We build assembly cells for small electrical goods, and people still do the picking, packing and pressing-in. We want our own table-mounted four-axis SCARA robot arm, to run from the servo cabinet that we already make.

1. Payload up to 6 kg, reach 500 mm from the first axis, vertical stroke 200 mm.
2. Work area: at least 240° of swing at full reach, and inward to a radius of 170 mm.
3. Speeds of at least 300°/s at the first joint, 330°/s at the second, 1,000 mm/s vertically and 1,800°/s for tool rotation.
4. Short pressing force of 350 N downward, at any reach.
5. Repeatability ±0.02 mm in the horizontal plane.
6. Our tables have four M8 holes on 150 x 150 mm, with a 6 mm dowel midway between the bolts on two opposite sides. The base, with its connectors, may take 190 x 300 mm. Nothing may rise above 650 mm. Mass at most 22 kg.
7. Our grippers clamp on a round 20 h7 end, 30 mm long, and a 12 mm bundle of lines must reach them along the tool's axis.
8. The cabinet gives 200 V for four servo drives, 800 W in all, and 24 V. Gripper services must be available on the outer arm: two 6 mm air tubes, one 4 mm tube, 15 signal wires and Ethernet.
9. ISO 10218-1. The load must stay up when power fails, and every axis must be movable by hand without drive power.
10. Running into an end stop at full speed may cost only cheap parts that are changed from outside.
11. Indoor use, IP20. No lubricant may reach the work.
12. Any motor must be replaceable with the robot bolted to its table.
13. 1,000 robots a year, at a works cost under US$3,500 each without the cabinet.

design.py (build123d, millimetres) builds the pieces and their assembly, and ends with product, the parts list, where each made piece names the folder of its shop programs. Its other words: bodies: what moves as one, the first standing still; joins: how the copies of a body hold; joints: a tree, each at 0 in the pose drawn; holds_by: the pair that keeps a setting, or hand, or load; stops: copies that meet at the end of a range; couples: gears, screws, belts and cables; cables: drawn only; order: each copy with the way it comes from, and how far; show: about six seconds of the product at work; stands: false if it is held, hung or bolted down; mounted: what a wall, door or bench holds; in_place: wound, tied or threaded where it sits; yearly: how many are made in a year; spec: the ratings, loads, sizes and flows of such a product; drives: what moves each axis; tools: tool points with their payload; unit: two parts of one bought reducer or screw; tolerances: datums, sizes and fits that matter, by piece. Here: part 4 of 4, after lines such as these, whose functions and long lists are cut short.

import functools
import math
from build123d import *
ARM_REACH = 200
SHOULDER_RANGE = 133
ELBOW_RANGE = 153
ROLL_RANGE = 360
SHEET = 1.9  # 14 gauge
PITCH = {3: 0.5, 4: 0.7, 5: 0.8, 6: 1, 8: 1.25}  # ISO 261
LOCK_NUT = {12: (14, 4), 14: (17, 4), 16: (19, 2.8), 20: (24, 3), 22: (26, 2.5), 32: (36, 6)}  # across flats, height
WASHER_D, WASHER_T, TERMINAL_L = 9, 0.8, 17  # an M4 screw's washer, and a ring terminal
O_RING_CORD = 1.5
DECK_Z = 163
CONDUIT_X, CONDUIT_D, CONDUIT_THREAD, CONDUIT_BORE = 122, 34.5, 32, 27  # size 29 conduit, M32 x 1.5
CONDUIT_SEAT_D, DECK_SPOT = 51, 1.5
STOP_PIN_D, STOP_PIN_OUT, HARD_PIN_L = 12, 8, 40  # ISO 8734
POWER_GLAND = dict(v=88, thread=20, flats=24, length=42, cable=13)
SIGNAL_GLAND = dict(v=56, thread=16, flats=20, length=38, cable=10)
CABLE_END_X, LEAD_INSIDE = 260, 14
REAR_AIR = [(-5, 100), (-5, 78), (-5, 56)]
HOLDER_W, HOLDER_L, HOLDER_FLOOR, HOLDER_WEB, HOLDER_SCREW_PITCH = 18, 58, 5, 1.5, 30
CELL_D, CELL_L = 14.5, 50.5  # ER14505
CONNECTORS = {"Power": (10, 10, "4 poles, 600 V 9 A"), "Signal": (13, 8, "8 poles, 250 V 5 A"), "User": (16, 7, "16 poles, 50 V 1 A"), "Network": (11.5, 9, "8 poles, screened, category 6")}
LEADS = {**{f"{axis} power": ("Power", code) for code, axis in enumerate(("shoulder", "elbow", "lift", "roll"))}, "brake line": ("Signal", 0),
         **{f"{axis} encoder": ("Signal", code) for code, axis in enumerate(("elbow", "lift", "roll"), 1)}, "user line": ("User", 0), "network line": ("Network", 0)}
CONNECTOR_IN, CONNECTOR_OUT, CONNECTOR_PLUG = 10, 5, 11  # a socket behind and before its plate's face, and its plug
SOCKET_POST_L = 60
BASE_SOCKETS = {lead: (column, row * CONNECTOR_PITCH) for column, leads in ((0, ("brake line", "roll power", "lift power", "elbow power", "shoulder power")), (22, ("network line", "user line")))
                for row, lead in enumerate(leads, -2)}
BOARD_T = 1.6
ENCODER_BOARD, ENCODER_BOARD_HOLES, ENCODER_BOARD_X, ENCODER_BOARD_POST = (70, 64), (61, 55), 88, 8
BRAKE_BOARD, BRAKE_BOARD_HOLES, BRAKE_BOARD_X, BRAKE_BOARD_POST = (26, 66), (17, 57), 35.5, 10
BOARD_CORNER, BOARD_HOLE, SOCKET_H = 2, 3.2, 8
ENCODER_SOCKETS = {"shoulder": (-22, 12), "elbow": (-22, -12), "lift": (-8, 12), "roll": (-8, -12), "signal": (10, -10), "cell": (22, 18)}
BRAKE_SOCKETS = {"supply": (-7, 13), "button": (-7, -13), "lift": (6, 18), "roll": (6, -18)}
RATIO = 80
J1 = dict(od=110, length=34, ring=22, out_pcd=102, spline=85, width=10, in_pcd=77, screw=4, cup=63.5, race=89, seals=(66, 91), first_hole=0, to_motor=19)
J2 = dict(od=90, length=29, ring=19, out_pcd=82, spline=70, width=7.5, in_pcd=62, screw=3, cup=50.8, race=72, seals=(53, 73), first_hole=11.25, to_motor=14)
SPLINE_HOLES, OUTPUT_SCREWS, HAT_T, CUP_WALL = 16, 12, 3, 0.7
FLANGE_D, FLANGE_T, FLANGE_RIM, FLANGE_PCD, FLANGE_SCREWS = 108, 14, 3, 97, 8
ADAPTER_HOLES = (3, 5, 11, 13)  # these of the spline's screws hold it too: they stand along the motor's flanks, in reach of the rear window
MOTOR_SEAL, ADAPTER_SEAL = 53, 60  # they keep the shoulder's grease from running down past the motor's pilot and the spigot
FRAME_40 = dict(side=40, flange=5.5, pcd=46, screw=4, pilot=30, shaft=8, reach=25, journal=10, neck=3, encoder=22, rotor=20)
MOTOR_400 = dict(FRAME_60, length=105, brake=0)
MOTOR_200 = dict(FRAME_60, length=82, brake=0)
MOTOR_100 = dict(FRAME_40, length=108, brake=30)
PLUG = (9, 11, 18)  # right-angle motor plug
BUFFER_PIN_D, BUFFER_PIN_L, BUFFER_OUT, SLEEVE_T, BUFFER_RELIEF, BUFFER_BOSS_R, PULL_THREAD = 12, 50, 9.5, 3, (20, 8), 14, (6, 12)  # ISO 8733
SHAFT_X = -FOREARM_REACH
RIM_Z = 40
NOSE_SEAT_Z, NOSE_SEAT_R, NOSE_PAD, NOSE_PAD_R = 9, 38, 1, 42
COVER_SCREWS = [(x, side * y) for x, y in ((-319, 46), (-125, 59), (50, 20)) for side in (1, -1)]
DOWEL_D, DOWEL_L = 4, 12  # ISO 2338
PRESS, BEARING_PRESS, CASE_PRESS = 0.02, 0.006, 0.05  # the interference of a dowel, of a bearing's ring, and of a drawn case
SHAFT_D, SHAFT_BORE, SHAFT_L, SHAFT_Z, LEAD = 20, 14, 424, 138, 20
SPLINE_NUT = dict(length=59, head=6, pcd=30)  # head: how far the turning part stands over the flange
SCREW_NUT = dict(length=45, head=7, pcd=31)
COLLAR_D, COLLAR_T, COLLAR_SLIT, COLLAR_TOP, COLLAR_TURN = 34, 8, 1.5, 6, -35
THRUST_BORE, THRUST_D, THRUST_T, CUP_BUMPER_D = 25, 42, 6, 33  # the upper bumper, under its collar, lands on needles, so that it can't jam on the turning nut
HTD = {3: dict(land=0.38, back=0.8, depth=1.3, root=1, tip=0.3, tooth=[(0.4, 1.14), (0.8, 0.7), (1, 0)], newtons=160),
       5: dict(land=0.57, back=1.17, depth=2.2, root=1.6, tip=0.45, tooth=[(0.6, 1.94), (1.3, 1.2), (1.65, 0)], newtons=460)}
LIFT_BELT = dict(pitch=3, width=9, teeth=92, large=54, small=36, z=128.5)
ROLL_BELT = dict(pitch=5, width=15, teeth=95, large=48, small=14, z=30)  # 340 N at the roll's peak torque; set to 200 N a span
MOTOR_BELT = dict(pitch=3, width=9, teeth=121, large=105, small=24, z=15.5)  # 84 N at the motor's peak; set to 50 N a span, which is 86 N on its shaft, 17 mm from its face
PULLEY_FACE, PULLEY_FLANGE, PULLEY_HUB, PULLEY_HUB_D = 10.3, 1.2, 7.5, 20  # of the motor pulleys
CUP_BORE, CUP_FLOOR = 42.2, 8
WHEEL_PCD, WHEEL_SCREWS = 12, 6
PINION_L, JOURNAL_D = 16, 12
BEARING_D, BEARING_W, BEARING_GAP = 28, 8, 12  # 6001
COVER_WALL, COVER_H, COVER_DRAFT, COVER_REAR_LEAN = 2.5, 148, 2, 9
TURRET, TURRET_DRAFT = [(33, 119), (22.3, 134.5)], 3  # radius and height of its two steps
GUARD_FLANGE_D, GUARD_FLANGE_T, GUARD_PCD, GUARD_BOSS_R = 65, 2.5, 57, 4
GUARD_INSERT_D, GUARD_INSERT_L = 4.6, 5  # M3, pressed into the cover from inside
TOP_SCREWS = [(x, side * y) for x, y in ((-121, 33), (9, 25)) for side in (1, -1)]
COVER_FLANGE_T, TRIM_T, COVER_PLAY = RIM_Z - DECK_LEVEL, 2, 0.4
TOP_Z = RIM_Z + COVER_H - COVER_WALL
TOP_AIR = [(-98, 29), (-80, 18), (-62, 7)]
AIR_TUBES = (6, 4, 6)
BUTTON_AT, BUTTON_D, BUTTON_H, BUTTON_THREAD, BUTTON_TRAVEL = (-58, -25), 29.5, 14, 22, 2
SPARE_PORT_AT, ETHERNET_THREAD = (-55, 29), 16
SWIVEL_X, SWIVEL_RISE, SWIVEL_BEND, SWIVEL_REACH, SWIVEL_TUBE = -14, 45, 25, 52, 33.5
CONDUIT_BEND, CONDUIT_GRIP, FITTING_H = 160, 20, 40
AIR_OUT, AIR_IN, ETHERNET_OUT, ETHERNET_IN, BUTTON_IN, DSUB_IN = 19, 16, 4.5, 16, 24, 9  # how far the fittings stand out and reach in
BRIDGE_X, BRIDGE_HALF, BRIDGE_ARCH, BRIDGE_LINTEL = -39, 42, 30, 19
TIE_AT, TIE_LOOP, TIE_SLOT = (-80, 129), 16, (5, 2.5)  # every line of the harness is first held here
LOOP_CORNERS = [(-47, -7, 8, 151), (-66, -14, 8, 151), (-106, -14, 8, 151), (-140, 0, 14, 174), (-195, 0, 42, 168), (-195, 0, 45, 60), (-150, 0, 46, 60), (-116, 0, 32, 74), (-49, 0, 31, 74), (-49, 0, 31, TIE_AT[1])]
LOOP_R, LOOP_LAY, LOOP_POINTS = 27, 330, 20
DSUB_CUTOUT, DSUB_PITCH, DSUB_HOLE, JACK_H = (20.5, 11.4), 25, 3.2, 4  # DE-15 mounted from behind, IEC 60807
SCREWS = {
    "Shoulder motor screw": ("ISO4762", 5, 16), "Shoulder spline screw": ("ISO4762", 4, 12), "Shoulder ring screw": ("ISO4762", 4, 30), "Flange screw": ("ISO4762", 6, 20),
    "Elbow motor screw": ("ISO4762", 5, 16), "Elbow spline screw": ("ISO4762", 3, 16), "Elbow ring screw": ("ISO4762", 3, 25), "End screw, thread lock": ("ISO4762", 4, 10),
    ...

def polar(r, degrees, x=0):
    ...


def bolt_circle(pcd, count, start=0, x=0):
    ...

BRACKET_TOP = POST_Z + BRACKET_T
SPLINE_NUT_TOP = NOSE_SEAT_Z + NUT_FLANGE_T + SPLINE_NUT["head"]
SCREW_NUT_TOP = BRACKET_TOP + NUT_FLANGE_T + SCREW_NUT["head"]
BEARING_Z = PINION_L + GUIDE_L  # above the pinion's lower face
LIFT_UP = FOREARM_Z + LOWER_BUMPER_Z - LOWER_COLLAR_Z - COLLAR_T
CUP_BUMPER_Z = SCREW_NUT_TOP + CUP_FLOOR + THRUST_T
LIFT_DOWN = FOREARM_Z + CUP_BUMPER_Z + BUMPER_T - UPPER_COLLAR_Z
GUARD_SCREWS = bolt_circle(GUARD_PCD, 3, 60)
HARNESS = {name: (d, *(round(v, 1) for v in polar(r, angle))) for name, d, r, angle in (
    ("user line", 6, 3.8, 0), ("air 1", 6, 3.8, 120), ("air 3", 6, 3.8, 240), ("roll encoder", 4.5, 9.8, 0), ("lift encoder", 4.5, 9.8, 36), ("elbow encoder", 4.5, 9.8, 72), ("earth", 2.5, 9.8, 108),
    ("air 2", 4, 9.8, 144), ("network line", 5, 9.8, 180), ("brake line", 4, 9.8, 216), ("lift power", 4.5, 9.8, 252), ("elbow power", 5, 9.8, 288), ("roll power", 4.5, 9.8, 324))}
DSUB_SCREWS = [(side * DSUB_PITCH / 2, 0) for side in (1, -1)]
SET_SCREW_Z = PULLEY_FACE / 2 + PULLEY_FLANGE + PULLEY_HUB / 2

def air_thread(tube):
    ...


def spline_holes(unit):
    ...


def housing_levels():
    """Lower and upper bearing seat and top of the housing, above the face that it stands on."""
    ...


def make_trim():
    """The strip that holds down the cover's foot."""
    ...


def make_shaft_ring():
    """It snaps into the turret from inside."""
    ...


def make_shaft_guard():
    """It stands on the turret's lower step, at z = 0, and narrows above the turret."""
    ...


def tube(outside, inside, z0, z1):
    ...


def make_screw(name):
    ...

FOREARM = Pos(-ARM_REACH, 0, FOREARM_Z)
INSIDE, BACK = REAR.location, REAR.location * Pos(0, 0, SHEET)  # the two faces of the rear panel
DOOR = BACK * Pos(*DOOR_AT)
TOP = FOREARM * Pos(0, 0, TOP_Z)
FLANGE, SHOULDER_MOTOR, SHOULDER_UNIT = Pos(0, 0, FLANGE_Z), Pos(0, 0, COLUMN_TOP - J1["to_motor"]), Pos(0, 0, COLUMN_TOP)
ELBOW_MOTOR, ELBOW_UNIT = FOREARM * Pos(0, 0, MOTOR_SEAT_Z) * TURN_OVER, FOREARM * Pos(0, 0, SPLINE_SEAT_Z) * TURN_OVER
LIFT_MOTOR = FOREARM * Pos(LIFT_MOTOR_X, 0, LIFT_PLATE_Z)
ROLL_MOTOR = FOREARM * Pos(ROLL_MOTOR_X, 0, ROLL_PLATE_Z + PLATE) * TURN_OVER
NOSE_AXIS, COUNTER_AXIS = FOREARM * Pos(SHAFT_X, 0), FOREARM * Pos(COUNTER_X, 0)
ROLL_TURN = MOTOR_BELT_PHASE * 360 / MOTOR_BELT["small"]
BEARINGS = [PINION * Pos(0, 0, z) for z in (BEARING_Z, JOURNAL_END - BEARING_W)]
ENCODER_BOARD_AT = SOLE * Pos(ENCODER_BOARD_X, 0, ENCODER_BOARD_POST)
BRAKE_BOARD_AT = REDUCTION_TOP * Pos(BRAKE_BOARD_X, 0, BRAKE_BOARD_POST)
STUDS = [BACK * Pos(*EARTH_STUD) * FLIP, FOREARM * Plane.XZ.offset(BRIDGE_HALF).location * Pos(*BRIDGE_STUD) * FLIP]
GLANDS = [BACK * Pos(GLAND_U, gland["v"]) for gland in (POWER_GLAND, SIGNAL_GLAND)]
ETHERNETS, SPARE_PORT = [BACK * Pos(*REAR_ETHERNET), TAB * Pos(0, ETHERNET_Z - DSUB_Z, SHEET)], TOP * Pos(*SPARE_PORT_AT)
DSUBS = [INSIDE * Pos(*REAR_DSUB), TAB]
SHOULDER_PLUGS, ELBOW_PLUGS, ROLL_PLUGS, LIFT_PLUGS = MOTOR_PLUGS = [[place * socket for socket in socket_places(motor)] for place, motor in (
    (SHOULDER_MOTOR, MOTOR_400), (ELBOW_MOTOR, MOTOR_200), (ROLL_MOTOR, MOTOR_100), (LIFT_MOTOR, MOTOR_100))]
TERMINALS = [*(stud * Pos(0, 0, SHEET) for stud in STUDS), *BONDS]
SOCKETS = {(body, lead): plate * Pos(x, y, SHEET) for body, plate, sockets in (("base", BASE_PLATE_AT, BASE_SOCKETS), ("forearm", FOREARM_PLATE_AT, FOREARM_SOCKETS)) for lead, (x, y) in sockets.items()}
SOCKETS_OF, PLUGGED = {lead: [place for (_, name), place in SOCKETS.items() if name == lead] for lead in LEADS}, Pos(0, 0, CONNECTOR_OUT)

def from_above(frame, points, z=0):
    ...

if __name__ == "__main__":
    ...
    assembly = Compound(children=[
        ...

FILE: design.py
        NOSE_AXIS * Pos(0, 0, RIM_Z + TURRET[1][1]) * make_shaft_ring(),  # Shaft ring-1
        *[place * tube(GUARD_INSERT_D, 3, -GUARD_INSERT_L, 0) for place in from_above(NOSE_AXIS, GUARD_SCREWS, RIM_Z + TURRET[0][1] - COVER_WALL)],  # Guard insert
        NOSE_AXIS * Pos(0, 0, RIM_Z + TURRET[0][1]) * make_shaft_guard(),  # Shaft guard-1
        *[place * make_screw("Guard screw") for place in from_above(NOSE_AXIS, GUARD_SCREWS, RIM_Z + TURRET[0][1] + GUARD_FLANGE_T)],  # Guard screw
        FOREARM * Pos(0, 0, RIM_Z) * make_trim(),  # Trim-1
        *[place * make_screw("Cover screw") for place in from_above(FOREARM, COVER_SCREWS, RIM_Z + TRIM_T)],  # Cover screw
        *[place * make_screw("Top screw") for place in from_above(TOP, TOP_SCREWS, COVER_WALL)],  # Top screw
    ])


# ---------------------------------------------------------------- Product

def some(name, last, first=1):
    return [f"{name}-{k}" for k in range(first, last + 1)]


def one(*names):
    return [f"{name}-1" for name in names]


def made(name, material, finish):
    return {name: {"folder": name.lower().replace(" ", "_"), "material": material, "finish": finish}}


def bought(name, material, finish, grams, *threads, **more):
    return {"bought": name, "material": material, "finish": finish, "grams": grams, **({"threads": list(threads)} if threads else {}), **more}


def thread(male, d, pitch, z0, z1, x=0, y=0):
    return {"male": male, "d": d, "pitch": pitch, "from": [x, y, z0], "to": [x, y, z1]}


def tapped(size, points, z0, z1):
    return [thread(False, size, PITCH[size], z0, z1, x, y) for x, y in points]


def motor_pieces(joint, motor, name, grams):
    shaft_end = [] if motor["brake"] else tapped(4, [(0, 0)], motor["reach"], motor["reach"] - 10)
    pieces = {f"{joint} stator": bought(name, "steel", "black paint", grams[0]), f"{joint} rotor": bought(name, "steel", "bright steel", grams[1], *shaft_end),
              f"{joint} encoder": bought(name, "PA6-GF30", "black plastic", grams[2])}
    return pieces | ({f"{joint} brake": bought(name, "steel", "dark grey paint", grams[3])} if motor["brake"] else {})

def reducer_pieces(joint, unit, name, grams):
    return {f"{joint} circular spline": bought(name, "steel", "bright steel", grams[0], *tapped(unit["screw"], spline_holes(unit), 0, 8)),
            f"{joint} bearing ring": bought(name, "steel", "blackened steel", grams[1]), f"{joint} flexspline": bought(name, "steel", "bright steel", grams[2]),
            f"{joint} wave generator": bought(name, "steel", "bright steel", grams[3]),
            f"{joint} inner seal": {"bought": f"ORING {unit['seals'][0]}x{O_RING_CORD}"}, f"{joint} outer seal": {"bought": f"ORING {unit['seals'][1]}x{O_RING_CORD}"}}


def lock_nut(size, pitch, finish="nickel"):
    flats, height = LOCK_NUT[size]
    return bought(f"hex lock nut M{size}x{pitch}, {flats} across flats, {height} high", "brass", finish, round((0.87 * flats**2 - 0.79 * size**2) * height * 0.0085, 1), thread(False, size, pitch, 0, height))


def screen_nut(size, grams):
    return bought(f"EMC lock nut M{size}x1.5 with a brush for the cable's screen", "brass", "nickel", grams, thread(False, size, 1.5, 0, LOCK_NUT[size][1]))


def screw_piece(name):
    standard, size, length = SCREWS[name]
    if standard == "DIN6900":
        washer = "toothed washer" if name == "Bond screw" else "washer"
        return bought(f"socket cap screw M{size} x {length} with captive {washer}, DIN 6900", "steel", "zinc steel", round(1.3 + 0.08 * length, 1), thread(True, size, PITCH[size], 0, WASHER_T - length))
    return {"bought": f"{standard} M{size}x{length}", **({"finish": "stainless steel"} if standard == "ISO7380" else {"finish": "zinc steel"} if name == "Collar screw" else {})}


def connector_pieces(lead):
    kind, code = LEADS[lead]
    rating = f"{CONNECTORS[kind][2]}, code {'ABCD'[code]}"
    return {f"{lead.capitalize()} socket": bought(f"keyed panel socket with snap ears, {rating}", "PA6", "white plastic", 2),
            f"{lead.capitalize()} plug": bought(f"keyed cable plug with latch, {rating}", "PA6", "white plastic", 2)}


def connectors(body, part):
    """The copies of the sockets or plugs on a body's plate; the base's come first."""
    return [f"{lead.capitalize()} {part}-{1 if on == 'base' else len(SOCKETS_OF[lead])}" for on, lead in SOCKETS if on == body]


def motor_plugs(k):
    return [f"Motor plug-{k}", f"Reversed plug-{k}"]


def belt(form, grams):
    name = f"timing belt round-tooth {form['pitch']} mm, {form['width']} wide, endless, {form['teeth'] * form['pitch']} long, {form['teeth']} teeth, heavy duty, {HTD[form['pitch']]['newtons']} N"
    return bought(name, "rubber", "black rubber", grams, flexible=True)


def motor_pulley(form, grams):
    threads = [{"male": False, "d": 4, "pitch": PITCH[4], "from": [x * PULLEY_HUB_D / 2, y * PULLEY_HUB_D / 2, SET_SCREW_Z],
                "to": [x * FRAME_40["shaft"] / 2, y * FRAME_40["shaft"] / 2, SET_SCREW_Z]} for x, y in ((1, 0), (0, 1))]
    return bought(f"timing pulley HTD 3M, {form['small']} teeth, 9 mm belt, hub {PULLEY_HUB_D}, bored to order 8", "aluminium", "aluminium", grams, *threads)


def air_pieces(size):
    name = f"push-in bulkhead union for {size} mm tube, 10 bar"
    return {f"Air fitting {size}": bought(name, "brass", "brass", 4 * size + 4, thread(True, air_thread(size), 1, -SHEET, AIR_OUT - 7)), f"Release collar {size}": bought(name, "acetal (POM)", "black plastic", 0.5)}


def gland_piece(gland, grams):
    return bought(f"cable gland M{gland['thread']} x 1.5 for {gland['cable']} mm cable, nylon", "PA6", "black plastic", grams, thread(True, gland["thread"], 1.5, 0, -9))


def standoff(name, size, length, stud, grams):
    return bought(name, "steel", "nickel", grams, thread(True, size, PITCH[size], 0, -stud), thread(False, size, PITCH[size], length, length - min(2 * size, length - 1)))


def put(copies, way, travel):
    return {"put": copies if isinstance(copies, list) else [copies], "from": way, "travel": travel}


def hinge(name, on, moves, at, limit=None):
    return {"name": name, "type": "hinge", "on": on, "moves": moves, "at": list(at.position), "axis": ABOVE, **({"range": [-limit, limit]} if limit else {})}


ABOVE, BELOW, AFT, FORE, LEFT, RIGHT = [0, 0, 1], [0, 0, -1], [1, 0, 0], [-1, 0, 0], [0, -1, 0], [0, 1, 0]
THRUST_BEARING = f"cased needle thrust bearing {THRUST_BORE} x {THRUST_D} x {THRUST_T} with both washers, 58 kN static"
BALL_SPLINE = "ball screw spline 20 x 20 lead, 424 long, hollow, with two rotary nuts"
SWIVEL, BUTTON = "swivel elbow for size 29 conduit, M32 x 1.5", "lit push button 22 mm, 24 V 1 A, one closing contact, spring return"
SERVO_100 = "AC servo motor 100 W 200 V 0.9 A, 0.32 N m, with 24 V brake 0.32 N m and absolute encoder"
SILVER, BLACK, ALUMINIUM, CAST = "silver paint", "black plastic", "aluminium 6061-T6", "aluminium A356"


def reducer_group(joint, way):
    against = [-v for v in way]
    return {"group": f"{joint} reducer", "steps": [{"put": one(f"{joint} circular spline", f"{joint} bearing ring", f"{joint} flexspline")},
                                                   put(f"{joint} inner seal-1", against, 10), put(f"{joint} outer seal-1", way, 10)]}


def generator_steps(joint, k, way, side):
    return [put(f"Key-{k}", side, 10), put(f"{joint} wave generator-1", way, 30), put(f"End washer-{k}", way, 10), put(f"End screw, thread lock-{k}", way, 15)]


def air_steps(k, outward):
    inward = [-v for v in outward]
    return [*(put([f"Air fitting {size}-{n}", f"Release collar {size}-{n}"], inward, 25) for size, n in ((6, 2 * k - 1), (6, 2 * k), (4, k))),
            put([*some("Lock nut M14", 2 * k, 2 * k - 1), f"Lock nut M12-{k}"], outward, 25)]


def user_socket_steps(k):
    return [put(f"User socket-{k}", FORE, 10), put(some("Jack screw", 2 * k, 2 * k - 1), AFT, 10), put(f"Ethernet socket-{k}", FORE, 10), put(f"Lock nut M16-{k}", AFT, 10)]


def stud_steps(k, way):
    return [put(f"Earth stud-{k}", [-v for v in way], 12), put(f"Ring terminal-{k}", way, 12), put(f"Earth nut-{k}", way, 12)]


def bond_steps(first, last, way):
    return [put(some("Ring terminal", last + len(STUDS), first + len(STUDS)), way, 12), put(some("Bond screw", last, first), way, 12)]


def set_screw_steps(first, *angles):
    return [put(f"Set screw-{k}", [*polar(1, angle), 0], 10) for k, angle in enumerate(angles, first)]


# The harness
SWIVEL_AT = (TOP * Pos(SWIVEL_X, 0)).position
CROWN_Z = SWIVEL_AT.Z + SWIVEL_RISE
BUNDLES = {1: ("air 1", "earth", "air 3", "air 2", "elbow encoder", "roll encoder", "lift encoder"),
           -1: ("user line", "brake line", "elbow power", "lift power", "network line", "roll power")}  # the lines that go to each cheek, in their order round the bundle
LOOPS = {side: FilletPolyline(*((x, middle + side * way, z) for x, middle, way, z in LOOP_CORNERS), (TIE_AT[0], side * (BRIDGE_HALF - SHEET - TIE_LOOP / 2), TIE_AT[1]), radius=LOOP_R).wire()
         for side in BUNDLES}
# The places that a line passes, with its heading there. Every line that ends on the rear panel has the slack for it to be drawn out 90 mm.
BASE_WAYS = {
    "air 1": [(107, 6, 88, [-0.6, 1, -0.7]), (105, 36, 113, [0.6, -0.4, 1]), (114, 23, 126, [0.6, -1, 0.6])],
    "air 2": [(105, 5, 76, [-1, 1, -0.1]), (121, 31, 104, [0.7, -0.8, 1]), (129, 15, 124, [0.2, -0.7, 1])],
    "air 3": [(102, 11, 54, [-0.4, 1, 0.1]), (101, 36, 80, [0.3, 0.1, 1]), (113, 16, 119, [0.7, -1, 0.9])],
    "shoulder power": [(39, -34, 53, [-1, -0.5, -0.3]), (14, -38, 32, [-0.5, 0.6, -1]), (27, -7, 32, [0.6, 0.2, 1]), (35, -6, 55, [0.2, 0, 1])],
    "shoulder encoder": [(68, 16, 52, [0.1, 0.2, 1]), (66, 19, 76, [-0.3, 0.1, 1])],
    "signal": [(91, -45, 45, [-1, -0.4, -0.3]), (53, -25, 50, [0, 1, 0.3]), (80, -1, 50, [1, -0.1, -0.5])],
    "cell": [(118, 35, 19, [-1, 0.5, -0.5]), (83, 42, 18, [-1, -0.2, 0.4]), (77, 20, 42, [1, -0.6, 0.4])],
    "supply earth": [(116, -16, 70, BELOW), (110, -34, 28, LEFT), (120, -45, 27, AFT), (130, -34, 28, RIGHT)],
    "panel earth": [(124, 27, 33, [-1, 0.6, 0]), (89, 31, 39, [-1, -0.4, 0.4]), (87, 3, 51, [1, -0.4, 0])],
    "user tail": [(113, 9, 115, [-0.5, -1, -0.8])], "network tail": [(111, -16, 120.5, [-0.5, 1, 0])], "earth": [(122, 12, 75, ABOVE)],
}
FOREARM_WAYS = {
    "air 1": [(-101, 29, 151, [0.2, 0, 1])], "air 2": [(-88, 18, 156, [1, -0.2, 0.7])], "air 3": [(-135, 23, 135, [-0.7, 0, 1]), (-97, 24, 160, [0.6, 0.1, -1])],
    "user line": [(-98, -33, 134, [-0.7, 0.2, 1])], "network line": [(-103, -19, 138, [-1, 0.7, 0.5])], "brake line": [(-108, -11, 101, [-0.3, 1, -0.9])],
    "earth": [(-89, 27, 106, [0.4, -0.1, -1]), (-61, 22, 76, [1, 0, -0.9]), (-36, 28, 44, [0.2, 0.3, -1])], "bridge earth": [(-42, -29, 46, [0.9, 0.6, -1]), (-35, -29, 33, [0.4, -0.4, -1])],
    "elbow power": [(-116, -20, 78, [1, -0.2, 0.1]), (-90, -25, 86, [1, -0.1, 0.4]), (-63, -26, 97, [1, 0.1, 0.3])],
    "elbow encoder": [(-119, 18, 71, [1, 0.2, -0.4]), (-90, 23, 63, [1, 0.2, -0.2]), (-60, 24, 59, [1, -0.2, -0.1])],
    "roll power": [(-131, 2, 88, [0.8, 0.1, 1]), (-123, 3, 97, [0.8, 0, 1])], "roll encoder": [(-114, 9, 86, [1, -0.1, 0.7])], "roll brake": [(-110, -18, 89, ABOVE), (-102, -12, 99, [1, 0.7, 0])],
    "lift power": [(-175, -6, 62, BELOW), (-189, -6, 47.5, FORE)], "lift encoder": [(-203.5, 7, 48, BELOW)],
    "lift brake": [(-127, 21, 77, [-1, 0.1, -0.3]), (-159, 16, 60, [-1, -0.4, -0.7]), (-186, 3, 47, [-1, -0.5, -0.1])], "button": [(-75, -36, 148, [-1, -0.2, -0.1]), (-96, -37, 135, [-0.6, 0.1, -1])],
    "user tail": [(-103, -17, 78, [1, -0.2, 0.3]), (-88, -17, 119, [-0.2, 0, 1]), (-69, -29, 143, [1, -0.3, -0.1]), (-19, -9, 148, [1, 0.4, 0.3])],
    "network tail": [(-110, 17, 81, [1, 0.2, 0.1]), (-90, 21, 118, [0.1, 0, 1]), (-68, 23, 147, [1, -0.2, 0.2])],
}


def at(body, place, way):
    return [body, [round(v, 2) for v in place.position], way]


def in_base(x, y, z, way):
    return ["base", [x, y, z], way]


def in_forearm(x, y, z, way):
    return at("forearm", FOREARM * Pos(x, y, z), way)


def base_way(name):
    return [in_base(*point) for point in BASE_WAYS[name]]


def forearm_way(name):
    return [in_forearm(*point) for point in FOREARM_WAYS[name]]


def arch(a=0, b=0):
    """From the base's fitting to the swivel."""
    return [in_base(CONDUIT_X - a, b, DECK_Z - DECK_SPOT + FITTING_H - CONDUIT_GRIP, ABOVE), in_base(CONDUIT_X - a, b, CROWN_Z - CONDUIT_BEND, ABOVE),
            ["arm", [CONDUIT_X - CONDUIT_BEND, b, CROWN_Z - a], FORE], ["swivel", [SWIVEL_AT.X + SWIVEL_REACH - CONDUIT_GRIP, b, CROWN_Z - a], FORE]]


def through_conduit(a, b):
    return [in_base(CONDUIT_X - a, b, DECK_Z - DECK_SPOT - 10, ABOVE), *arch(a, b)[1:3], ["swivel", [SWIVEL_AT.X + SWIVEL_BEND, b, CROWN_Z - a], FORE],
            ["swivel", [SWIVEL_AT.X + a, b, CROWN_Z - SWIVEL_BEND], BELOW], in_forearm(SWIVEL_X + a, b, TOP_Z - 10, BELOW)]


def plug_end(body, place, way=1):
    """Where a lead enters a motor plug."""
    end = place * Pos(way * (3 + PLUG[2] / 2), 0, PLUG[0] / 2)
    return at(body, end, BELOW if end.position.Z > place.position.Z else ABOVE)


def on_encoder_board(socket, way=ABOVE):
    return at("base", ENCODER_BOARD_AT * Pos(*ENCODER_SOCKETS[socket], BOARD_T + SOCKET_H), way)


def on_brake_board(socket, way=BELOW):
    return at("forearm", BRAKE_BOARD_AT * Pos(*BRAKE_SOCKETS[socket], BOARD_T + SOCKET_H), way)


def from_power_cable(du, dv):
    return at("base", GLANDS[0] * Pos(du, dv, -LEAD_INSIDE), FORE)


def line(d, finish, *points):
    return {"d": d, "finish": finish, "through": list(points)}


def behind_socket(body, lead, way):
    return at(body, SOCKETS[body, lead] * Pos(0, 0, -CONNECTOR_IN), way)


def on_plug(body, lead, way, off=(0, 0, 0)):
    return at(body, Pos(*off) * SOCKETS[body, lead] * Pos(0, 0, CONNECTOR_OUT + CONNECTOR_PLUG), way)


def from_base_plug(lead):
    """Out of its plug, and round toward the conduit."""
    return [on_plug("base", lead, FORE), on_plug("base", lead, RIGHT, (-20, 20, 0)), on_plug("base", lead, AFT, (0, 40, 0))]


def through_loop(name):
    """From the swivel's mouth to the tie. The lines are laid once round their bundle on the way, so that all are about equally long."""
    side = 1 if name in BUNDLES[1] else -1
    sizes, k = [HARNESS[other][0] for other in BUNDLES[side]], BUNDLES[side].index(name)

    def place(along):
        way, lay = LOOPS[side] % along, LOOP_LAY + 360 * (along + (sum(sizes[:k]) + sizes[k] / 2) / sum(sizes))
        return FOREARM * Plane(LOOPS[side] @ along, way.cross(Vector(RIGHT)), way).location * Pos(*polar((TIE_LOOP - sizes[k]) / 2, lay))

    def heading(along):
        return [round(v, 2) for v in (place(along + 0.001).position - place(along).position).normalized()]

    return [*(at("forearm", place(step / LOOP_POINTS), heading(step / LOOP_POINTS)) for step in range(LOOP_POINTS)), at("forearm", place(1), FORE)]


def to_forearm_plug(lead):
    return [on_plug("forearm", lead, FORE, (16, 0, 16)), on_plug("forearm", lead, BELOW)]


def motor_lead(lead, finish, plug, way):
    """From the forearm's socket plate to a motor."""
    return line(HARNESS[lead][0], finish, behind_socket("forearm", lead, BELOW), *forearm_way(lead), plug_end("forearm", plug, way))


def on_terminal(body, k, way):
    return at(body, TERMINALS[k] * Pos(TERMINAL_L, 0, 2.5), way)


def harness(name, finish, start, end):
    d, a, b = HARNESS[name]
    return line(d, finish, *start, *through_conduit(a, b), *through_loop(name), *end)


def air_line(k):
    name = f"air {k + 1}"
    return harness(name, "blue plastic", [at("base", BACK * Pos(*REAR_AIR[k], -AIR_IN), FORE), *base_way(name)], [*forearm_way(name), in_forearm(*TOP_AIR[k], TOP_Z - AIR_IN, ABOVE)])


def user_cables(kind, finish, rear, front):
    """The harness's part, and the tails that join the plates to the sockets whose backs are at those two places."""
    lead, tail = f"{kind} line", f"{kind} tail"
    return [harness(lead, finish, from_base_plug(lead), [*forearm_way(lead), on_plug("forearm", lead, BELOW)]),
            line(HARNESS[lead][0], finish, at("base", rear, FORE), *base_way(tail), behind_socket("base", lead, FORE)),
            line(HARNESS[lead][0], finish, behind_socket("forearm", lead, BELOW), *forearm_way(tail), at("forearm", front, AFT))]


product = {
    "name": "Four-axis SCARA robot, 500 mm reach, 6 kg",
    "yearly": 1000,
    "pieces": {
        **made("Base", CAST, SILVER), **made("First arm", CAST, SILVER), **made("Forearm", CAST, SILVER),
        **made("Cover", "ABS", "white plastic"), **made("Shaft guard", "ABS", "white plastic"), **made("Trim", "ABS", "#0078d4 plastic"), **made("Shaft ring", "acetal (POM)", BLACK),
        **made("Top panel", "steel DC01", "#77777f paint"), **made("Bridge", "steel DC01", "#77777f paint"),
        **made("Rear panel", "steel DC01", "zinc steel"), **made("Battery door", "steel DC01", "zinc steel"), **made("Bottom plate", "steel DC01", "zinc steel"), **made("Arm cover", "steel DC01", "zinc steel"),
        **made("Motor plate", "mild steel S235", "zinc steel"), **made("Reduction plate", "mild steel S235", "zinc steel"),
        **made("Base socket plate", "steel DC01", "zinc steel"), **made("Forearm socket plate", "steel DC01", "zinc steel"), **made("Motor block", ALUMINIUM, "aluminium"),
        **made("Motor flange", ALUMINIUM, "aluminium"), **made("Motor adapter", ALUMINIUM, "aluminium"), **made("Stop finger", "mild steel S235", "zinc steel"),
        **made("Nut bracket", ALUMINIUM, "aluminium"), **made("Shroud", ALUMINIUM, "aluminium"), **made("Bearing housing", ALUMINIUM, "aluminium"),
        **made("Spline pulley", ALUMINIUM, "aluminium"), **made("Screw pulley", ALUMINIUM, "aluminium"), **made("Reduction pulley", ALUMINIUM, "aluminium"), **made("Belt guide", ALUMINIUM, "aluminium"),
        **made("Pinion shaft", "steel C45", "blackened steel"), **made("Collar", "steel C45", "nickel"),
        **made("Encoder board", "FR4", "green"), **made("Brake board", "FR4", "green"),
        **motor_pieces("Shoulder", MOTOR_400, "AC servo motor 400 W 200 V 2.6 A, 1.27 N m, with shaft seal and absolute encoder", (850, 330, 120)),
        **motor_pieces("Elbow", MOTOR_200, "AC servo motor 200 W 200 V 1.5 A, 0.64 N m, with shaft seal and absolute encoder", (610, 220, 120)),
        **motor_pieces("Lift", MOTOR_100, SERVO_100, (360, 110, 60, 220)), **motor_pieces("Roll", MOTOR_100, SERVO_100, (360, 110, 60, 220)),
        **reducer_pieces("Shoulder", J1, "strain wave reducer, hat unit 25, 80 to 1, 63 N m, with crossed roller bearing", (640, 430, 120, 210)),
        **reducer_pieces("Elbow", J2, "strain wave reducer, hat unit 20, 80 to 1, 34 N m, with crossed roller bearing", (380, 250, 85, 135)),
        "Shaft": bought(BALL_SPLINE, "steel", "chrome", 480),
        "Spline nut": bought(BALL_SPLINE, "steel", "bright steel", 330, *tapped(4, bolt_circle(SPLINE_NUT["pcd"], 4), SPLINE_NUT_TOP - NOSE_SEAT_Z, SPLINE_NUT_TOP - NOSE_SEAT_Z - 8)),
        "Screw nut": bought(BALL_SPLINE, "steel", "bright steel", 240, *tapped(4, bolt_circle(SCREW_NUT["pcd"], 4), SCREW_NUT_TOP - BRACKET_TOP, SCREW_NUT_TOP - BRACKET_TOP - 8)),
        "Spline nut bearing": bought(BALL_SPLINE, "steel", "bright steel", 150), "Screw nut bearing": bought(BALL_SPLINE, "steel", "bright steel", 150),
        "Lift belt": belt(LIFT_BELT, 6), "Roll belt": belt(ROLL_BELT, 27), "Motor belt": belt(MOTOR_BELT, 8.2),
        "Lift motor pulley": motor_pulley(LIFT_BELT, 33), "Roll motor pulley": motor_pulley(MOTOR_BELT, 15),
        "Bearing inner ring": {"bought": "BEARING 6001"}, "Bearing outer ring": {"bought": "BEARING 6001"},
        "Circlip": bought("shaft circlip DIN 471 12 x 1, groove 11.5 x 1.1", "spring steel", "blackened steel", 0.5),
        "Shaft circlip": bought("shaft circlip DIN 471 20 x 1.2, groove 19 x 1.3", "spring steel", "bright steel", 1.3),
        "Thrust bearing": bought(THRUST_BEARING, "steel", "bright steel", 24), "Thrust washer": bought(THRUST_BEARING, "steel", "bright steel", 12),
        "Stop pin": bought(f"hardened dowel pin {STOP_PIN_D} m6 x {HARD_PIN_L}, steel, ISO 8734", "steel", "bright steel", 35),
        "Buffer pin": bought(f"unhardened pull-out dowel pin {BUFFER_PIN_D} m6 x {BUFFER_PIN_L} with M6 thread, steel, ISO 8733", "steel", "bright steel", 41),
        "Key": bought("parallel key DIN6885 A 5 x 5 x 16, steel C45", "steel C45", "bright steel", 2.9),
        "End washer": bought("penny washer 4.3 x 20 x 1.5", "steel", "zinc steel", 3.5),
        "Bumper": bought("urethane washer 30 x 21 x 6, 90 Shore A", "TPU", "black rubber", 2.6), "Cup bumper": bought("urethane washer 33 x 21 x 6, 90 Shore A", "TPU", "black rubber", 3.7),
        "Shoulder buffer": bought("urethane sleeve 18 x 12 x 9.5, 90 Shore A", "TPU", "black rubber", 1.6), "Elbow buffer": bought("urethane pad 16 x 8 x 4, 90 Shore A", "TPU", "black rubber", 0.6),
        "Motor seal": {"bought": f"ORING {MOTOR_SEAL}x{O_RING_CORD}"}, "Adapter seal": {"bought": f"ORING {ADAPTER_SEAL}x{O_RING_CORD}"},
        "Cable tie": bought("cable tie 3.6 x 140, nylon, 180 N", "PA6", "white plastic", 1, flexible=True),
        "Guard insert": bought("press-in threaded insert M3 x 5 for plastics, 4.6 wide", "brass", "brass", 0.4, thread(False, 3, PITCH[3], 0, -GUARD_INSERT_L)),
        "Socket post": standoff("hexagon spacer with stud, M4 x 60, steel", 4, SOCKET_POST_L, 8, 20), "Socket plate nut": {"bought": "ISO10511 M4"},
        **{name: piece for lead in LEADS for name, piece in connector_pieces(lead).items()},
        "Board post": standoff("hexagon spacer with stud, M3 x 10, steel", 3, BRAKE_BOARD_POST, 6, 2.2),
        "Jack screw": standoff("D-sub jack screw M3, 4 + 6", 3, JACK_H, 6, 0.8),
        "Motor plug": bought("keyed right-angle motor plug, 6 poles, 250 V 10 A, lead toward the encoder", "PA6", BLACK, 4),
        "Reversed plug": bought("keyed right-angle encoder plug, 7 poles, 30 V 1 A, lead toward the shaft", "PA6", BLACK, 4),
        "Conduit fitting": bought("straight fitting for size 29 conduit, M32 x 1.5", "PA6", BLACK, 34, thread(True, CONDUIT_THREAD, 1.5, 0, -10)),
        "Swivel base": bought(SWIVEL, "PA6", BLACK, 17, thread(True, CONDUIT_THREAD, 1.5, 0, -10)), "Swivel elbow": bought(SWIVEL, "PA6", BLACK, 51),
        "Harness seal": bought("slit multi-cable sealing insert for an M32 fitting, 13 holes", "rubber NBR", "black rubber", 3.3),
        "Weld nut": bought("hexagon weld nut M32 x 1.5, unplated", "mild steel S235", "#77777f paint", 15, thread(False, CONDUIT_THREAD, 1.5, 0, LOCK_NUT[CONDUIT_THREAD][1])),
        "Power gland": gland_piece(POWER_GLAND, 15), "Signal gland": gland_piece(SIGNAL_GLAND, 9),
        "Power cable": bought("motor cable to the controller, 13 mm, 20 x 0.75 mm2 and an earth, thin-walled, shielded", "TPU", BLACK, 34),
        "Signal cable": bought("encoder cable to the controller, 10 mm, 8 pairs of 0.25 mm2, shielded", "TPU", BLACK, 19),
        "Lock nut M12": lock_nut(12, 1), "Lock nut M14": lock_nut(14, 1), "Lock nut M16": lock_nut(16, 1.5), "Lock nut M22": lock_nut(22, 1),
        "Screen nut M16": screen_nut(16, 8), "Screen nut M20": screen_nut(20, 13),
        "Blanking plug": bought("blanking plug M16 x 1.5 for a spare port", "brass", "brass", 15, thread(True, ETHERNET_THREAD, 1.5, 0, -6)),
        **air_pieces(6), **air_pieces(4),
        "Ethernet socket": bought("Ethernet panel socket M12, X coded, M16 x 1.5, rear mounted, with its lead", "brass", "brass", 20, thread(True, ETHERNET_THREAD, 1.5, -SHEET, ETHERNET_OUT)),
        "User socket": bought("D-sub socket, 15 poles, high density, 24 V 1 A", "steel", "nickel", 8, *tapped(3, DSUB_SCREWS, 0, -5)),
        "Button body": bought(BUTTON, "PC", "#e8642c plastic", 14, thread(True, BUTTON_THREAD, 1, 0, -10)), "Button cap": bought(BUTTON, "PC", "#f0702c plastic", 4),
        "Cell holder": bought("battery holder 1 x AA with leads, two holes for M3", "PP", BLACK, 8), "Holder nut": {"bought": "ISO4032 M3"},
        "Cell": bought("lithium thionyl chloride cell ER14505, 3.6 V 2.6 Ah, not rechargeable", "steel", "#6a3fa0 plastic", 18),
        "Ring terminal": bought("crimp ring terminal M4, 1.5 mm2", "copper", "tin", 1),
        "Clinch nut": {"bought": "CLINCH M4"}, "Door nut": {"bought": "CLINCH M3"}, "Clinch standoff": {"bought": f"STANDOFF M3x{ENCODER_BOARD_POST}"}, "Earth stud": {"bought": "STUD M4x10"},
        "Earth nut": {"bought": "ISO10511 M4"}, "Dowel": {"bought": f"ISO2338 {DOWEL_D}x{DOWEL_L}"},
        **{name: screw_piece(name) for name in SCREWS},
    },
    "bodies": {
        "base": one("Base"),
        "shoulder rotor": one("Shoulder rotor", "Shoulder wave generator", "Key", "End washer", "End screw, thread lock"),
        "arm": [*one("First arm", "Arm cover", "Shoulder buffer", "Buffer pin", "Shoulder bearing ring", "Shoulder flexspline", "Shoulder outer seal", "Elbow bearing ring", "Elbow flexspline", "Elbow outer seal"),
                *some("Arm cover screw", 5), *some("Shoulder ring screw", 12), *some("Elbow ring screw", 12)],
        "forearm": [*one("Forearm", "Elbow stator", "Elbow encoder", "Elbow circular spline", "Elbow inner seal", "Shroud", "Bumper", "Spline nut bearing", "Screw nut bearing", "Nut bracket",
                         "Lift stator", "Lift brake", "Lift encoder", "Roll stator", "Roll brake", "Roll encoder", "Lift belt", "Roll belt", "Motor belt", "Reduction plate", "Bearing housing",
                         "Brake board", "Bridge", "Top panel", "Weld nut", "Swivel base", "Button body", "Lock nut M22", "Cover", "Shaft ring", "Shaft guard", "Trim", "Stop finger", "Blanking plug", "Forearm socket plate"),
                    *(f"{name}-2" for name in ("Ethernet socket", "Air fitting 4", "Release collar 4", "Lock nut M12", "User socket", "Earth stud", "Ring terminal", "Earth nut")),
                    *(copy for name in ("Air fitting 6", "Release collar 6", "Lock nut M14", "Jack screw", "Socket post", "Socket plate screw") for copy in some(name, 4, 3)),
                    *some("Lock nut M16", 3, 2), *some("Clinch nut", 5, 2), *some("Motor plug", 4, 2), *some("Reversed plug", 4, 2), *some("Ring terminal", 7, 6), *some("Bond screw", 5, 4),
                    *connectors("forearm", "socket"), *connectors("forearm", "plug"),
                    *(copy for name, count in (("Elbow motor screw", 4), ("Elbow spline screw", SPLINE_HOLES), ("Shroud screw", 3), ("Spline nut screw", 6), ("Screw nut screw", 6), ("Dowel", 2),
                                               ("Post screw", 3), ("Motor block", 2), ("Motor plate", 2), ("Cable tie", 2), ("Lift plate screw", 4), ("Roll plate screw", 4), ("Lift motor screw", 4),
                                               ("Roll motor screw", 4), ("Reduction plate screw", 4), ("Housing screw", 4), ("Bearing outer ring", 2), ("Board post", 4), ("Brake board screw", 4),
                                               ("Bridge screw, thread lock", 4), ("Cover screw", 6), ("Top screw", 4), ("Finger screw", 2), ("Elbow buffer", 2), ("Guard insert", 3), ("Guard screw", 3)) for copy in some(name, count))],
        "elbow rotor": [*one("Elbow rotor", "Elbow wave generator"), "Key-2", "End washer-2", "End screw, thread lock-2"],
        "spline nut": [*one("Spline nut", "Spline pulley"), *some("Spline pulley screw", 4)],
        "shaft": [*one("Shaft", "Shaft circlip", "Cup bumper"), *some("Collar", 2), *some("Collar screw", 2)],
        "screw nut": [*one("Screw nut", "Screw pulley", "Thrust bearing"), *some("Cup screw", 4)],
        "thrust washer": one("Thrust washer"),
        "lift rotor": [*one("Lift rotor", "Lift motor pulley"), *some("Set screw", 2)],
        "countershaft": [*one("Pinion shaft", "Belt guide", "Circlip", "Reduction pulley"), *some("Bearing inner ring", 2), *some("Wheel screw", WHEEL_SCREWS)],
        "roll rotor": [*one("Roll rotor", "Roll motor pulley"), *some("Set screw", 4, 3)],
        "swivel": one("Swivel elbow"),
        "button": one("Button cap"),
    },
    "joins": [
        ["Top panel-1", "Bridge-1", "weld"], ["Weld nut-1", "Bridge-1", "weld"],  # spot welds on the shelf, a tack on each cheek's post, and projection welds
        ["Shaft ring-1", "Cover-1", "snap"], ["Harness seal-1", "Conduit fitting-1", "press"], ["Cell-1", "Cell holder-1", "snap"],
        ["Bumper-1", "Shroud-1", "glue"], ["Thrust bearing-1", "Screw pulley-1", "press"], ["Cup bumper-1", "Collar-2", "glue"], *([copy, "Cover-1", "press"] for copy in some("Guard insert", 3)),
        *([copy, "Base-1", "press"] for copy in some("Stop pin", 2)), ["Buffer pin-1", "First arm-1", "press"], ["Shoulder buffer-1", "Buffer pin-1", "glue"],
        *([copy, "Stop finger-1", "glue"] for copy in some("Elbow buffer", 2)),
        ["Circlip-1", "Pinion shaft-1", "snap"], ["Shaft circlip-1", "Shaft-1", "snap"], *([copy, "Bridge-1", "tie"] for copy in some("Cable tie", 2)),
        ["Power cable-1", "Power gland-1", "clamp"], ["Signal cable-1", "Signal gland-1", "clamp"],
        *([copy, "Shaft-1", "clamp"] for copy in some("Collar", 2)), *([copy, "Forearm-1", "press"] for copy in some("Dowel", 2)), ["Dowel-3", "Motor flange-1", "press"],
        # the bearings have their maker's light fits, and are caught between the housing's shoulders, the belt guide and the circlip
        *([copy, "Pinion shaft-1", "press"] for copy in some("Bearing inner ring", 2)), *([copy, "Bearing housing-1", "press"] for copy in some("Bearing outer ring", 2)),
        *([copy, "Bottom plate-1", "press"] for copy in some("Clinch standoff", 4)), *([copy, "Top panel-1", "press"] for copy in some("Clinch nut", 5, 2)),
        *([copy, "Rear panel-1", "press"] for copy in (*one("Clinch nut", "Earth stud"), *some("Door nut", 2))), ["Earth stud-2", "Bridge-1", "press"],
        *([copy, f"{body.title()} socket plate-1", "snap"] for body in ("base", "forearm") for copy in connectors(body, "socket")),
        # the plugs are pushed in and latch
        *([copy, copy.replace("plug", "socket"), "press"] for body in ("base", "forearm") for copy in connectors(body, "plug")),
        *([copy, f"{joint} {part}-1", "press"] for k, joint in enumerate(("Shoulder", "Elbow", "Roll", "Lift"), 1) for copy, part in zip(motor_plugs(k), ("stator", "encoder"))),
    ],
    "joints": [
        hinge("shoulder", "base", "arm", SHOULDER_UNIT, SHOULDER_RANGE),
        hinge("elbow", "arm", "forearm", ELBOW_UNIT, ELBOW_RANGE),
        hinge("roll", "forearm", "spline nut", NOSE_AXIS, ROLL_RANGE),
        {"name": "lift", "type": "slide", "on": "spline nut", "moves": "shaft", "at": list(NOSE_AXIS.position), "axis": ABOVE, "range": [LIFT_DOWN, LIFT_UP]},
        hinge("shoulder rotor", "base", "shoulder rotor", SHOULDER_MOTOR), hinge("elbow rotor", "forearm", "elbow rotor", ELBOW_MOTOR),
        hinge("screw nut", "forearm", "screw nut", NOSE_AXIS * Pos(0, 0, BRACKET_TOP)), hinge("lift rotor", "forearm", "lift rotor", LIFT_MOTOR),
        hinge("countershaft", "forearm", "countershaft", BEARINGS[0]), hinge("roll rotor", "forearm", "roll rotor", ROLL_MOTOR),
        hinge("thrust washer", "screw nut", "thrust washer", NOSE_AXIS * Pos(0, 0, CUP_BUMPER_Z)),
        {**hinge("swivel", "forearm", "swivel", TOP * Pos(SWIVEL_X, 0, 13), 190), "holds_by": "load"},  # it has no stop: the conduit turns it, and no further than this
        {"name": "brake release", "type": "slide", "on": "forearm", "moves": "button", "at": list((TOP * Pos(*BUTTON_AT)).position), "axis": BELOW, "range": [0, BUTTON_TRAVEL],
         "holds_by": one("Button cap", "Button body")},  # its own spring returns it, and it stays at no setting
    ],
    "stops": [{"joint": "lift", "at": LIFT_UP, "between": ["Collar-1", "Bumper-1"]}, {"joint": "lift", "at": LIFT_DOWN, "between": ["Cup bumper-1", "Thrust washer-1"]}],
    "couples": [
        {"follows": "shoulder rotor", "drive": "shoulder", "ratio": -RATIO, "between": one("Shoulder wave generator", "Shoulder flexspline"), "unit": True},
        {"follows": "elbow rotor", "drive": "elbow", "ratio": RATIO, "between": one("Elbow wave generator", "Elbow flexspline"), "unit": True},
        # the screw nut also turns one to one with the roll, so that the shaft keeps its height; a couple takes one drive
        {"follows": "screw nut", "drive": "lift", "ratio": -360 / LEAD, "between": one("Screw nut", "Shaft"), "unit": True},
        {"follows": "lift rotor", "drive": "screw nut", "between": one("Lift motor pulley", "Screw pulley"), "belt": "Lift belt-1", "ratio": LIFT_BELT["large"] / LIFT_BELT["small"]},
        {"follows": "countershaft", "drive": "roll", "between": one("Pinion shaft", "Spline pulley"), "belt": "Roll belt-1", "ratio": ROLL_BELT["large"] / ROLL_BELT["small"]},
        {"follows": "roll rotor", "drive": "countershaft", "between": one("Roll motor pulley", "Reduction pulley"), "belt": "Motor belt-1", "ratio": MOTOR_BELT["large"] / MOTOR_BELT["small"]},
    ],
    "drives": [
        {"joint": "shoulder", "by": one("Shoulder stator", "Shoulder rotor"), "rated": 63, "peak": 137, "speed": 345},
        {"joint": "elbow", "by": one("Elbow stator", "Elbow rotor"), "rated": 34, "peak": 74, "speed": 375},
        {"joint": "lift", "by": one("Lift stator", "Lift rotor"), "rated": 150, "peak": 350, "speed": 1100, "brake": True, "with": "roll"},
        {"joint": "roll", "by": one("Roll stator", "Roll rotor"), "rated": 4.3, "peak": 13, "speed": 2000, "brake": True},
    ],
    "tolerances": {  # about the sizes as drawn, which lie in the middle of K7, k6 and S7
        "Bearing housing": {"features": [{"at": [BEARING_D / 2, 0, z], "size": "JS7"} for z in (housing_levels()[0] - BEARING_W / 2, housing_levels()[1] + BEARING_W / 2)]},
        "Pinion shaft": {"features": [{"at": [JOURNAL_D / 2, 0, BEARING_Z + BEARING_W / 2], "size": "js6"}]},
        "Screw pulley": {"features": [{"at": [(THRUST_D - CASE_PRESS) / 2, 0, CUP_FLOOR + THRUST_T / 2], "size": "JS7"}]},
    },
    "tools": [{"on": "Shaft-1", "at": [SHAFT_X - ARM_REACH, 0, SHAFT_Z], "payload_kg": 6}],

    # Rails, all from the controller in its own cabinet, whose two-channel stop circuit cuts the motor rail and lets the brakes close:
    #   motors, 200 V three-phase from four servo drives, by the power cable and the socket plates: shoulder 2.6 A (7.8 peak), elbow 1.5 A (4.7), lift and roll 0.9 A (2.7) each,
    #     on 0.75 mm2, each with an earth core of its own to the motor's frame
    #   brakes, 24 V 0.6 A from two brake contacts, by the power cable and the brake board, where the lit button on the top panel releases both
    #   encoders, 5 V 0.6 A and one screened RS-485 pair each, by the signal cable and the encoder board; 3.6 V 0.2 mA from the cell keeps their count
    #   earth, by the power cable to the bar in the base, and from there to the rear panel and to the forearm, which passes it to the bridge; the screens end at the glands' nuts
    #   the user's lines, 24 V 1 A a pole, and Ethernet run from the rear panel to the forearm by both socket plates, and three air tubes from union to union
    # The harness is of robot cable for 360 degrees of twist a metre. Between the swivel's bend and its tie each line has 0.53 m of free loop, which alone takes the swivel's 190 degrees.
    "cables": [
        line(CONDUIT_D, BLACK, *arch()),
        *(line(3.5, "black rubber", from_power_cable(0, -v / 8), behind_socket("base", lead, FORE)) for lead, (column, v) in BASE_SOCKETS.items() if not column),
        line(5, "black rubber", on_plug("base", "shoulder power", FORE), *base_way("shoulder power"), plug_end("base", SHOULDER_PLUGS[0])),
        *(harness(f"{axis} power", "black rubber", from_base_plug(f"{axis} power"), to_forearm_plug(f"{axis} power")) for axis in ("elbow", "lift", "roll")),
        *(motor_lead(f"{axis} power", "black rubber", plugs[0], 1) for axis, plugs in zip(("elbow", "roll", "lift"), MOTOR_PLUGS[1:])),
        harness("brake line", "grey plastic", from_base_plug("brake line"), [*forearm_way("brake line"), on_brake_board("supply")]),
        line(3, "grey plastic", at("forearm", TOP * Pos(*BUTTON_AT, -BUTTON_IN), BELOW), *forearm_way("button"), on_brake_board("button")),
        *(line(3, "grey plastic", on_brake_board(axis, ABOVE), *forearm_way(f"{axis} brake"), plug_end("forearm", plugs[0])) for axis, plugs in (("lift", LIFT_PLUGS), ("roll", ROLL_PLUGS))),
        line(7, "grey plastic", at("base", GLANDS[1] * Pos(0, 0, -LEAD_INSIDE), FORE), *base_way("signal"), on_encoder_board("signal", BELOW)),
        line(4.5, "grey plastic", on_encoder_board("shoulder"), *base_way("shoulder encoder"), plug_end("base", SHOULDER_PLUGS[1], -1)),
        *(harness(f"{axis} encoder", "grey plastic", [on_encoder_board(axis)], to_forearm_plug(f"{axis} encoder")) for axis in ("elbow", "lift", "roll")),
        *(motor_lead(f"{axis} encoder", "grey plastic", plugs[1], -1) for axis, plugs in zip(("elbow", "roll", "lift"), MOTOR_PLUGS[1:])),
        line(2.5, "red plastic", at("base", DOOR * Pos(0, -HOLDER_L / 2, -HOLDER_FLOOR - CELL_D / 2), BELOW), *base_way("cell"), on_encoder_board("cell", BELOW)),
        *user_cables("user", "grey plastic", *(socket * Pos(0, 0, -DSUB_IN) for socket in DSUBS)),
        *user_cables("network", "green plastic", *(socket * Pos(0, 0, -ETHERNET_IN) for socket in ETHERNETS)),
        *(air_line(k) for k in range(len(AIR_TUBES))),
        line(2.5, "green plastic", from_power_cable(4, 0), *base_way("supply earth"), on_terminal("base", 2, RIGHT)),
        line(2.5, "green plastic", on_terminal("base", 0, RIGHT), *base_way("panel earth"), on_terminal("base", 3, RIGHT)),
        harness("earth", "green plastic", [on_terminal("base", 4, LEFT), *base_way("earth")], [*forearm_way("earth"), on_terminal("forearm", 5, AFT)]),
        line(2.5, "green plastic", on_terminal("forearm", 1, AFT), *forearm_way("bridge earth"), on_terminal("forearm", 6, AFT)),
    ],
    "order": [
        {"put": one("Base")}, put(some("Stop pin", 2), ABOVE, 35),
        {"group": "shoulder drive", "steps": [
            {"put": one("Motor adapter")}, put("Adapter seal-1", ABOVE, 10), put("Motor seal-1", BELOW, 10), put(one("Shoulder stator", "Shoulder rotor", "Shoulder encoder"), BELOW, 35),
            put(some("Shoulder motor screw", 4), BELOW, 110), *generator_steps("Shoulder", 1, ABOVE, AFT)]},
        reducer_group("Shoulder", ABOVE), {"group": "flange", "steps": [{"put": one("Motor flange")}, put("Dowel-3", BELOW, 10)]},
        {"group": "first arm", "steps": [
            {"put": one("First arm")}, put("Buffer pin-1", BELOW, 45), put("Shoulder buffer-1", BELOW, 12), put("Arm cover-1", BELOW, 15), put(some("Arm cover screw", 5), BELOW, 12),
            put("@Shoulder reducer", BELOW, 40), put(some("Shoulder ring screw", 12), BELOW, 45), put("@flange", BELOW, 20), put(some("Shoulder spline screw", 12), BELOW, 20)]},
        put("@first arm", ABOVE, 30), put(some("Flange screw", FLANGE_SCREWS), BELOW, 170),
        put("@shoulder drive", BELOW, 195), put(some("Adapter screw", len(ADAPTER_HOLES)), BELOW, 180), put(motor_plugs(1), AFT, 10),
        reducer_group("Elbow", BELOW), put("@Elbow reducer", ABOVE, 20), put(some("Elbow ring screw", 12), ABOVE, 35),
        {"group": "stop finger", "steps": [{"put": one("Stop finger")}, put("Elbow buffer-1", LEFT, 10), put("Elbow buffer-2", RIGHT, 10)]},
        {"group": "forearm", "steps": [{"put": one("Forearm")}, put("@stop finger", BELOW, 12), put(some("Finger screw", 2), BELOW, 20), put(some("Dowel", 2), ABOVE, 10)]},
        put("@forearm", ABOVE, 25), put(some("Elbow spline screw", SPLINE_HOLES), ABOVE, 25),
        # each of the forearm's motors gets its two short leads on the bench
        {"group": "elbow drive", "steps": [{"put": one("Elbow stator", "Elbow rotor", "Elbow encoder")}, *generator_steps("Elbow", 2, BELOW, FORE), put(motor_plugs(2), FORE, 10)]},
        put("@elbow drive", ABOVE, 60), put(some("Elbow motor screw", 4), ABOVE, 95),
        # the shaft never leaves its spline nut; the screw nut waits on its maker's sleeve
        put(one("Shaft", "Spline nut", "Spline nut bearing"), ABOVE, 180), put(some("Spline nut screw", 6), ABOVE, 20), put("Spline pulley-1", ABOVE, 315), put(some("Spline pulley screw", 4), ABOVE, 25),
        put("Shroud-1", BELOW, 100), put(some("Shroud screw", 3), BELOW, 55), put("Bumper-1", BELOW, 65), put("Collar-1", BELOW, 40), put("Collar screw-1", [*polar(1, COLLAR_TURN + 90), 0], 25),
        {"group": "pinion", "steps": [{"put": one("Pinion shaft")}, put("Belt guide-1", ABOVE, 40), put(one("Bearing inner ring", "Bearing outer ring"), ABOVE, 35)]},
        {"group": "reduction", "steps": [
            {"put": one("Reduction plate")}, put("Bearing housing-1", ABOVE, 10), put(some("Housing screw", 4), ABOVE, 35), put("@pinion", BELOW, 40),
            put(["Bearing inner ring-2", "Bearing outer ring-2"], ABOVE, 15), put("Circlip-1", ABOVE, 10), put("Roll belt-1", BELOW, 25), put("Motor belt-1", BELOW, 15), put("Reduction pulley-1", BELOW, 20),
            put(some("Wheel screw", WHEEL_SCREWS), BELOW, 20),
            put(some("Board post", 4), ABOVE, 10), put("Brake board-1", ABOVE, 20), put(some("Brake board screw", 4), ABOVE, 10), put(some("Socket post", 4, 3), ABOVE, 12)]},
        # both belts lie on the reduction pulley as it goes in; each plate starts at the front of its slots, and is drawn back to its belt's tension before its screws are tightened
        put("@reduction", ABOVE, 320), put(some("Reduction plate screw", 4), ABOVE, 15),
        {"group": "roll drive", "steps": [
            {"put": one("Roll stator", "Roll rotor", "Roll brake", "Roll encoder")}, put("Roll motor pulley-1", BELOW, 25), *set_screw_steps(3, 180 + ROLL_TURN, 270 + ROLL_TURN),
            put("Motor plate-2", BELOW, 30), put(some("Roll motor screw", 4), ABOVE, 115), put(motor_plugs(3), FORE, 10)]},
        put("@roll drive", ABOVE, 100), put(some("Roll plate screw", 4), ABOVE, 15),
        # the screw nut is run from its sleeve onto the shaft, which centres it; its screws are tightened before the pulley and the belt come over them
        put("Nut bracket-1", ABOVE, 265), put(some("Post screw", 3), ABOVE, 25), put(one("Screw nut", "Screw nut bearing"), ABOVE, 285), put(some("Screw nut screw", 6), ABOVE, 25),
        put("Screw pulley-1", ABOVE, 240), put(some("Cup screw", 4), ABOVE, 50),
        put(one("Thrust bearing", "Thrust washer"), ABOVE, 230),
        {"group": "lift drive", "steps": [
            {"put": one("Lift stator", "Lift rotor", "Lift brake", "Lift encoder")}, put("Motor plate-1", ABOVE, 30), put(some("Lift motor screw", 4), BELOW, 115),
            put("Lift motor pulley-1", ABOVE, 25), *set_screw_steps(1, 0, 90), put(motor_plugs(4), AFT, 10)]},
        put(some("Motor block", 2), ABOVE, 10), put("@lift drive", ABOVE, 130), put("Lift belt-1", ABOVE, 210), put(some("Lift plate screw", 4), ABOVE, 55),
        put("Forearm socket plate-1", ABOVE, 10), put(some("Socket plate screw", 4, 3), ABOVE, 12), put(connectors("forearm", "socket"), ABOVE, 15),
        *bond_steps(4, 5, ABOVE),
        {"group": "top panel", "steps": [
            {"put": one("Bridge")}, put("Weld nut-1", BELOW, 10), put("Top panel-1", ABOVE, 10), put(some("Clinch nut", 5, 2), BELOW, 6), *stud_steps(2, RIGHT), *user_socket_steps(2),
            *air_steps(2, ABOVE), put("Blanking plug-1", ABOVE, 10), put("Lock nut M16-3", BELOW, 10), put(one("Button body", "Button cap"), ABOVE, 30), put("Lock nut M22-1", BELOW, 25)]},
        put("@top panel", ABOVE, 130), put(some("Bridge screw, thread lock", 4), ABOVE, 15),
        # the harness comes with its conduit and both fittings loose on it; its ends are fed through the panel one by one, plugged in and tied
        put(connectors("forearm", "plug"), ABOVE, 10), {"put": some("Cable tie", 2), "in_place": "tied"},
        {"group": "cover", "steps": [{"put": one("Cover")}, put(some("Guard insert", 3), BELOW, 120), put("Shaft ring-1", BELOW, 140)]},
        # cover and trim come along the conduit from its free end
        put("@cover", ABOVE, 300), put("Trim-1", ABOVE, 300), put(some("Cover screw", 6), ABOVE, 15), put(some("Top screw", 4), ABOVE, 12),
        {"group": "upper collar", "steps": [{"put": ["Collar-2"]}, put("Cup bumper-1", BELOW, 10)]},
        put("@upper collar", ABOVE, 30), put("Shaft circlip-1", ABOVE, 10), put("Collar screw-2", [*polar(1, COLLAR_TURN + 90), 0], 25),
        put("Shaft guard-1", ABOVE, 180), put(some("Guard screw", 3), ABOVE, 15),
        # both fittings spin round the loose lines as they are screwed in; only then is the slit seal laid round the lines, and pressed up into the base's
        put(one("Swivel base", "Swivel elbow"), ABOVE, 15), put("Conduit fitting-1", ABOVE, 15), {"put": one("Harness seal"), "path": [[0, 0, -28], [45, 0, 0]]}, *bond_steps(1, 3, AFT),
        # the bottom is shut first; the four encoder leads are then plugged into its board through the rear window
        {"group": "bottom plate", "steps": [
            {"put": one("Bottom plate")}, put(some("Clinch standoff", 4), BELOW, 10), put("Encoder board-1", ABOVE, 20), put(some("Encoder board screw", 4), ABOVE, 10)]},
        put("@bottom plate", BELOW, 25), put(some("Bottom screw", 6), BELOW, 12),
        {"group": "battery", "steps": [{"put": one("Battery door")}, put("Cell holder-1", FORE, 10), put(some("Holder nut", 2), FORE, 20), put(some("Holder screw", 2), AFT, 10), put("Cell-1", FORE, 20)]},
        {"group": "rear panel", "steps": [
            {"put": one("Rear panel")}, put(["Clinch nut-1", *some("Door nut", 2)], FORE, 6), *stud_steps(1, FORE), put("Earth screw-1", AFT, 10), *user_socket_steps(1),
            *air_steps(1, AFT), put(one("Power gland", "Signal gland"), AFT, 12), put(one("Screen nut M20", "Screen nut M16"), FORE, 12), put(one("Power cable", "Signal cable"), AFT, 60),
            put(some("Socket post", 2), FORE, 10), put(some("Socket plate screw", 2), AFT, 12), put("Base socket plate-1", FORE, 12), put(some("Socket plate nut", 2), FORE, 12),
            put(connectors("base", "socket"), FORE, 15), put(connectors("base", "plug"), FORE, 10), put("@battery", AFT, 25), put(some("Door screw", 2), AFT, 10)]},
        # the signal cable and the cell are plugged into the encoder board while the panel is still drawn out
        put("@rear panel", AFT, 90), put(some("Rear screw", 6), AFT, 12),
    ],
    "show": [
        {"move": {"shoulder": 35, "elbow": 70, "swivel": -80, "roll": -105}, "seconds": 1.2}, {"move": {"lift": -120}, "seconds": 0.6}, {"move": {"lift": 0}, "seconds": 0.6},
        {"move": {"shoulder": -30, "elbow": -60, "swivel": 70, "roll": 270}, "seconds": 1.6}, {"move": {"lift": -120}, "seconds": 0.6}, {"move": {"lift": 0}, "seconds": 0.6},
        {"move": {"shoulder": 0, "elbow": 0, "swivel": 0, "roll": 0}, "seconds": 1},
    ],
    "stands": False,
    "mounted": one("Base"),
    "spec": {"grams": 18500, "volts": 200, "watts": 800, "ip": 20, "loads": [{"on": "Shaft-1", "newtons": 350, "way": ABOVE, "at": [SHAFT_X - ARM_REACH, 0, SHAFT_Z]}]},
}
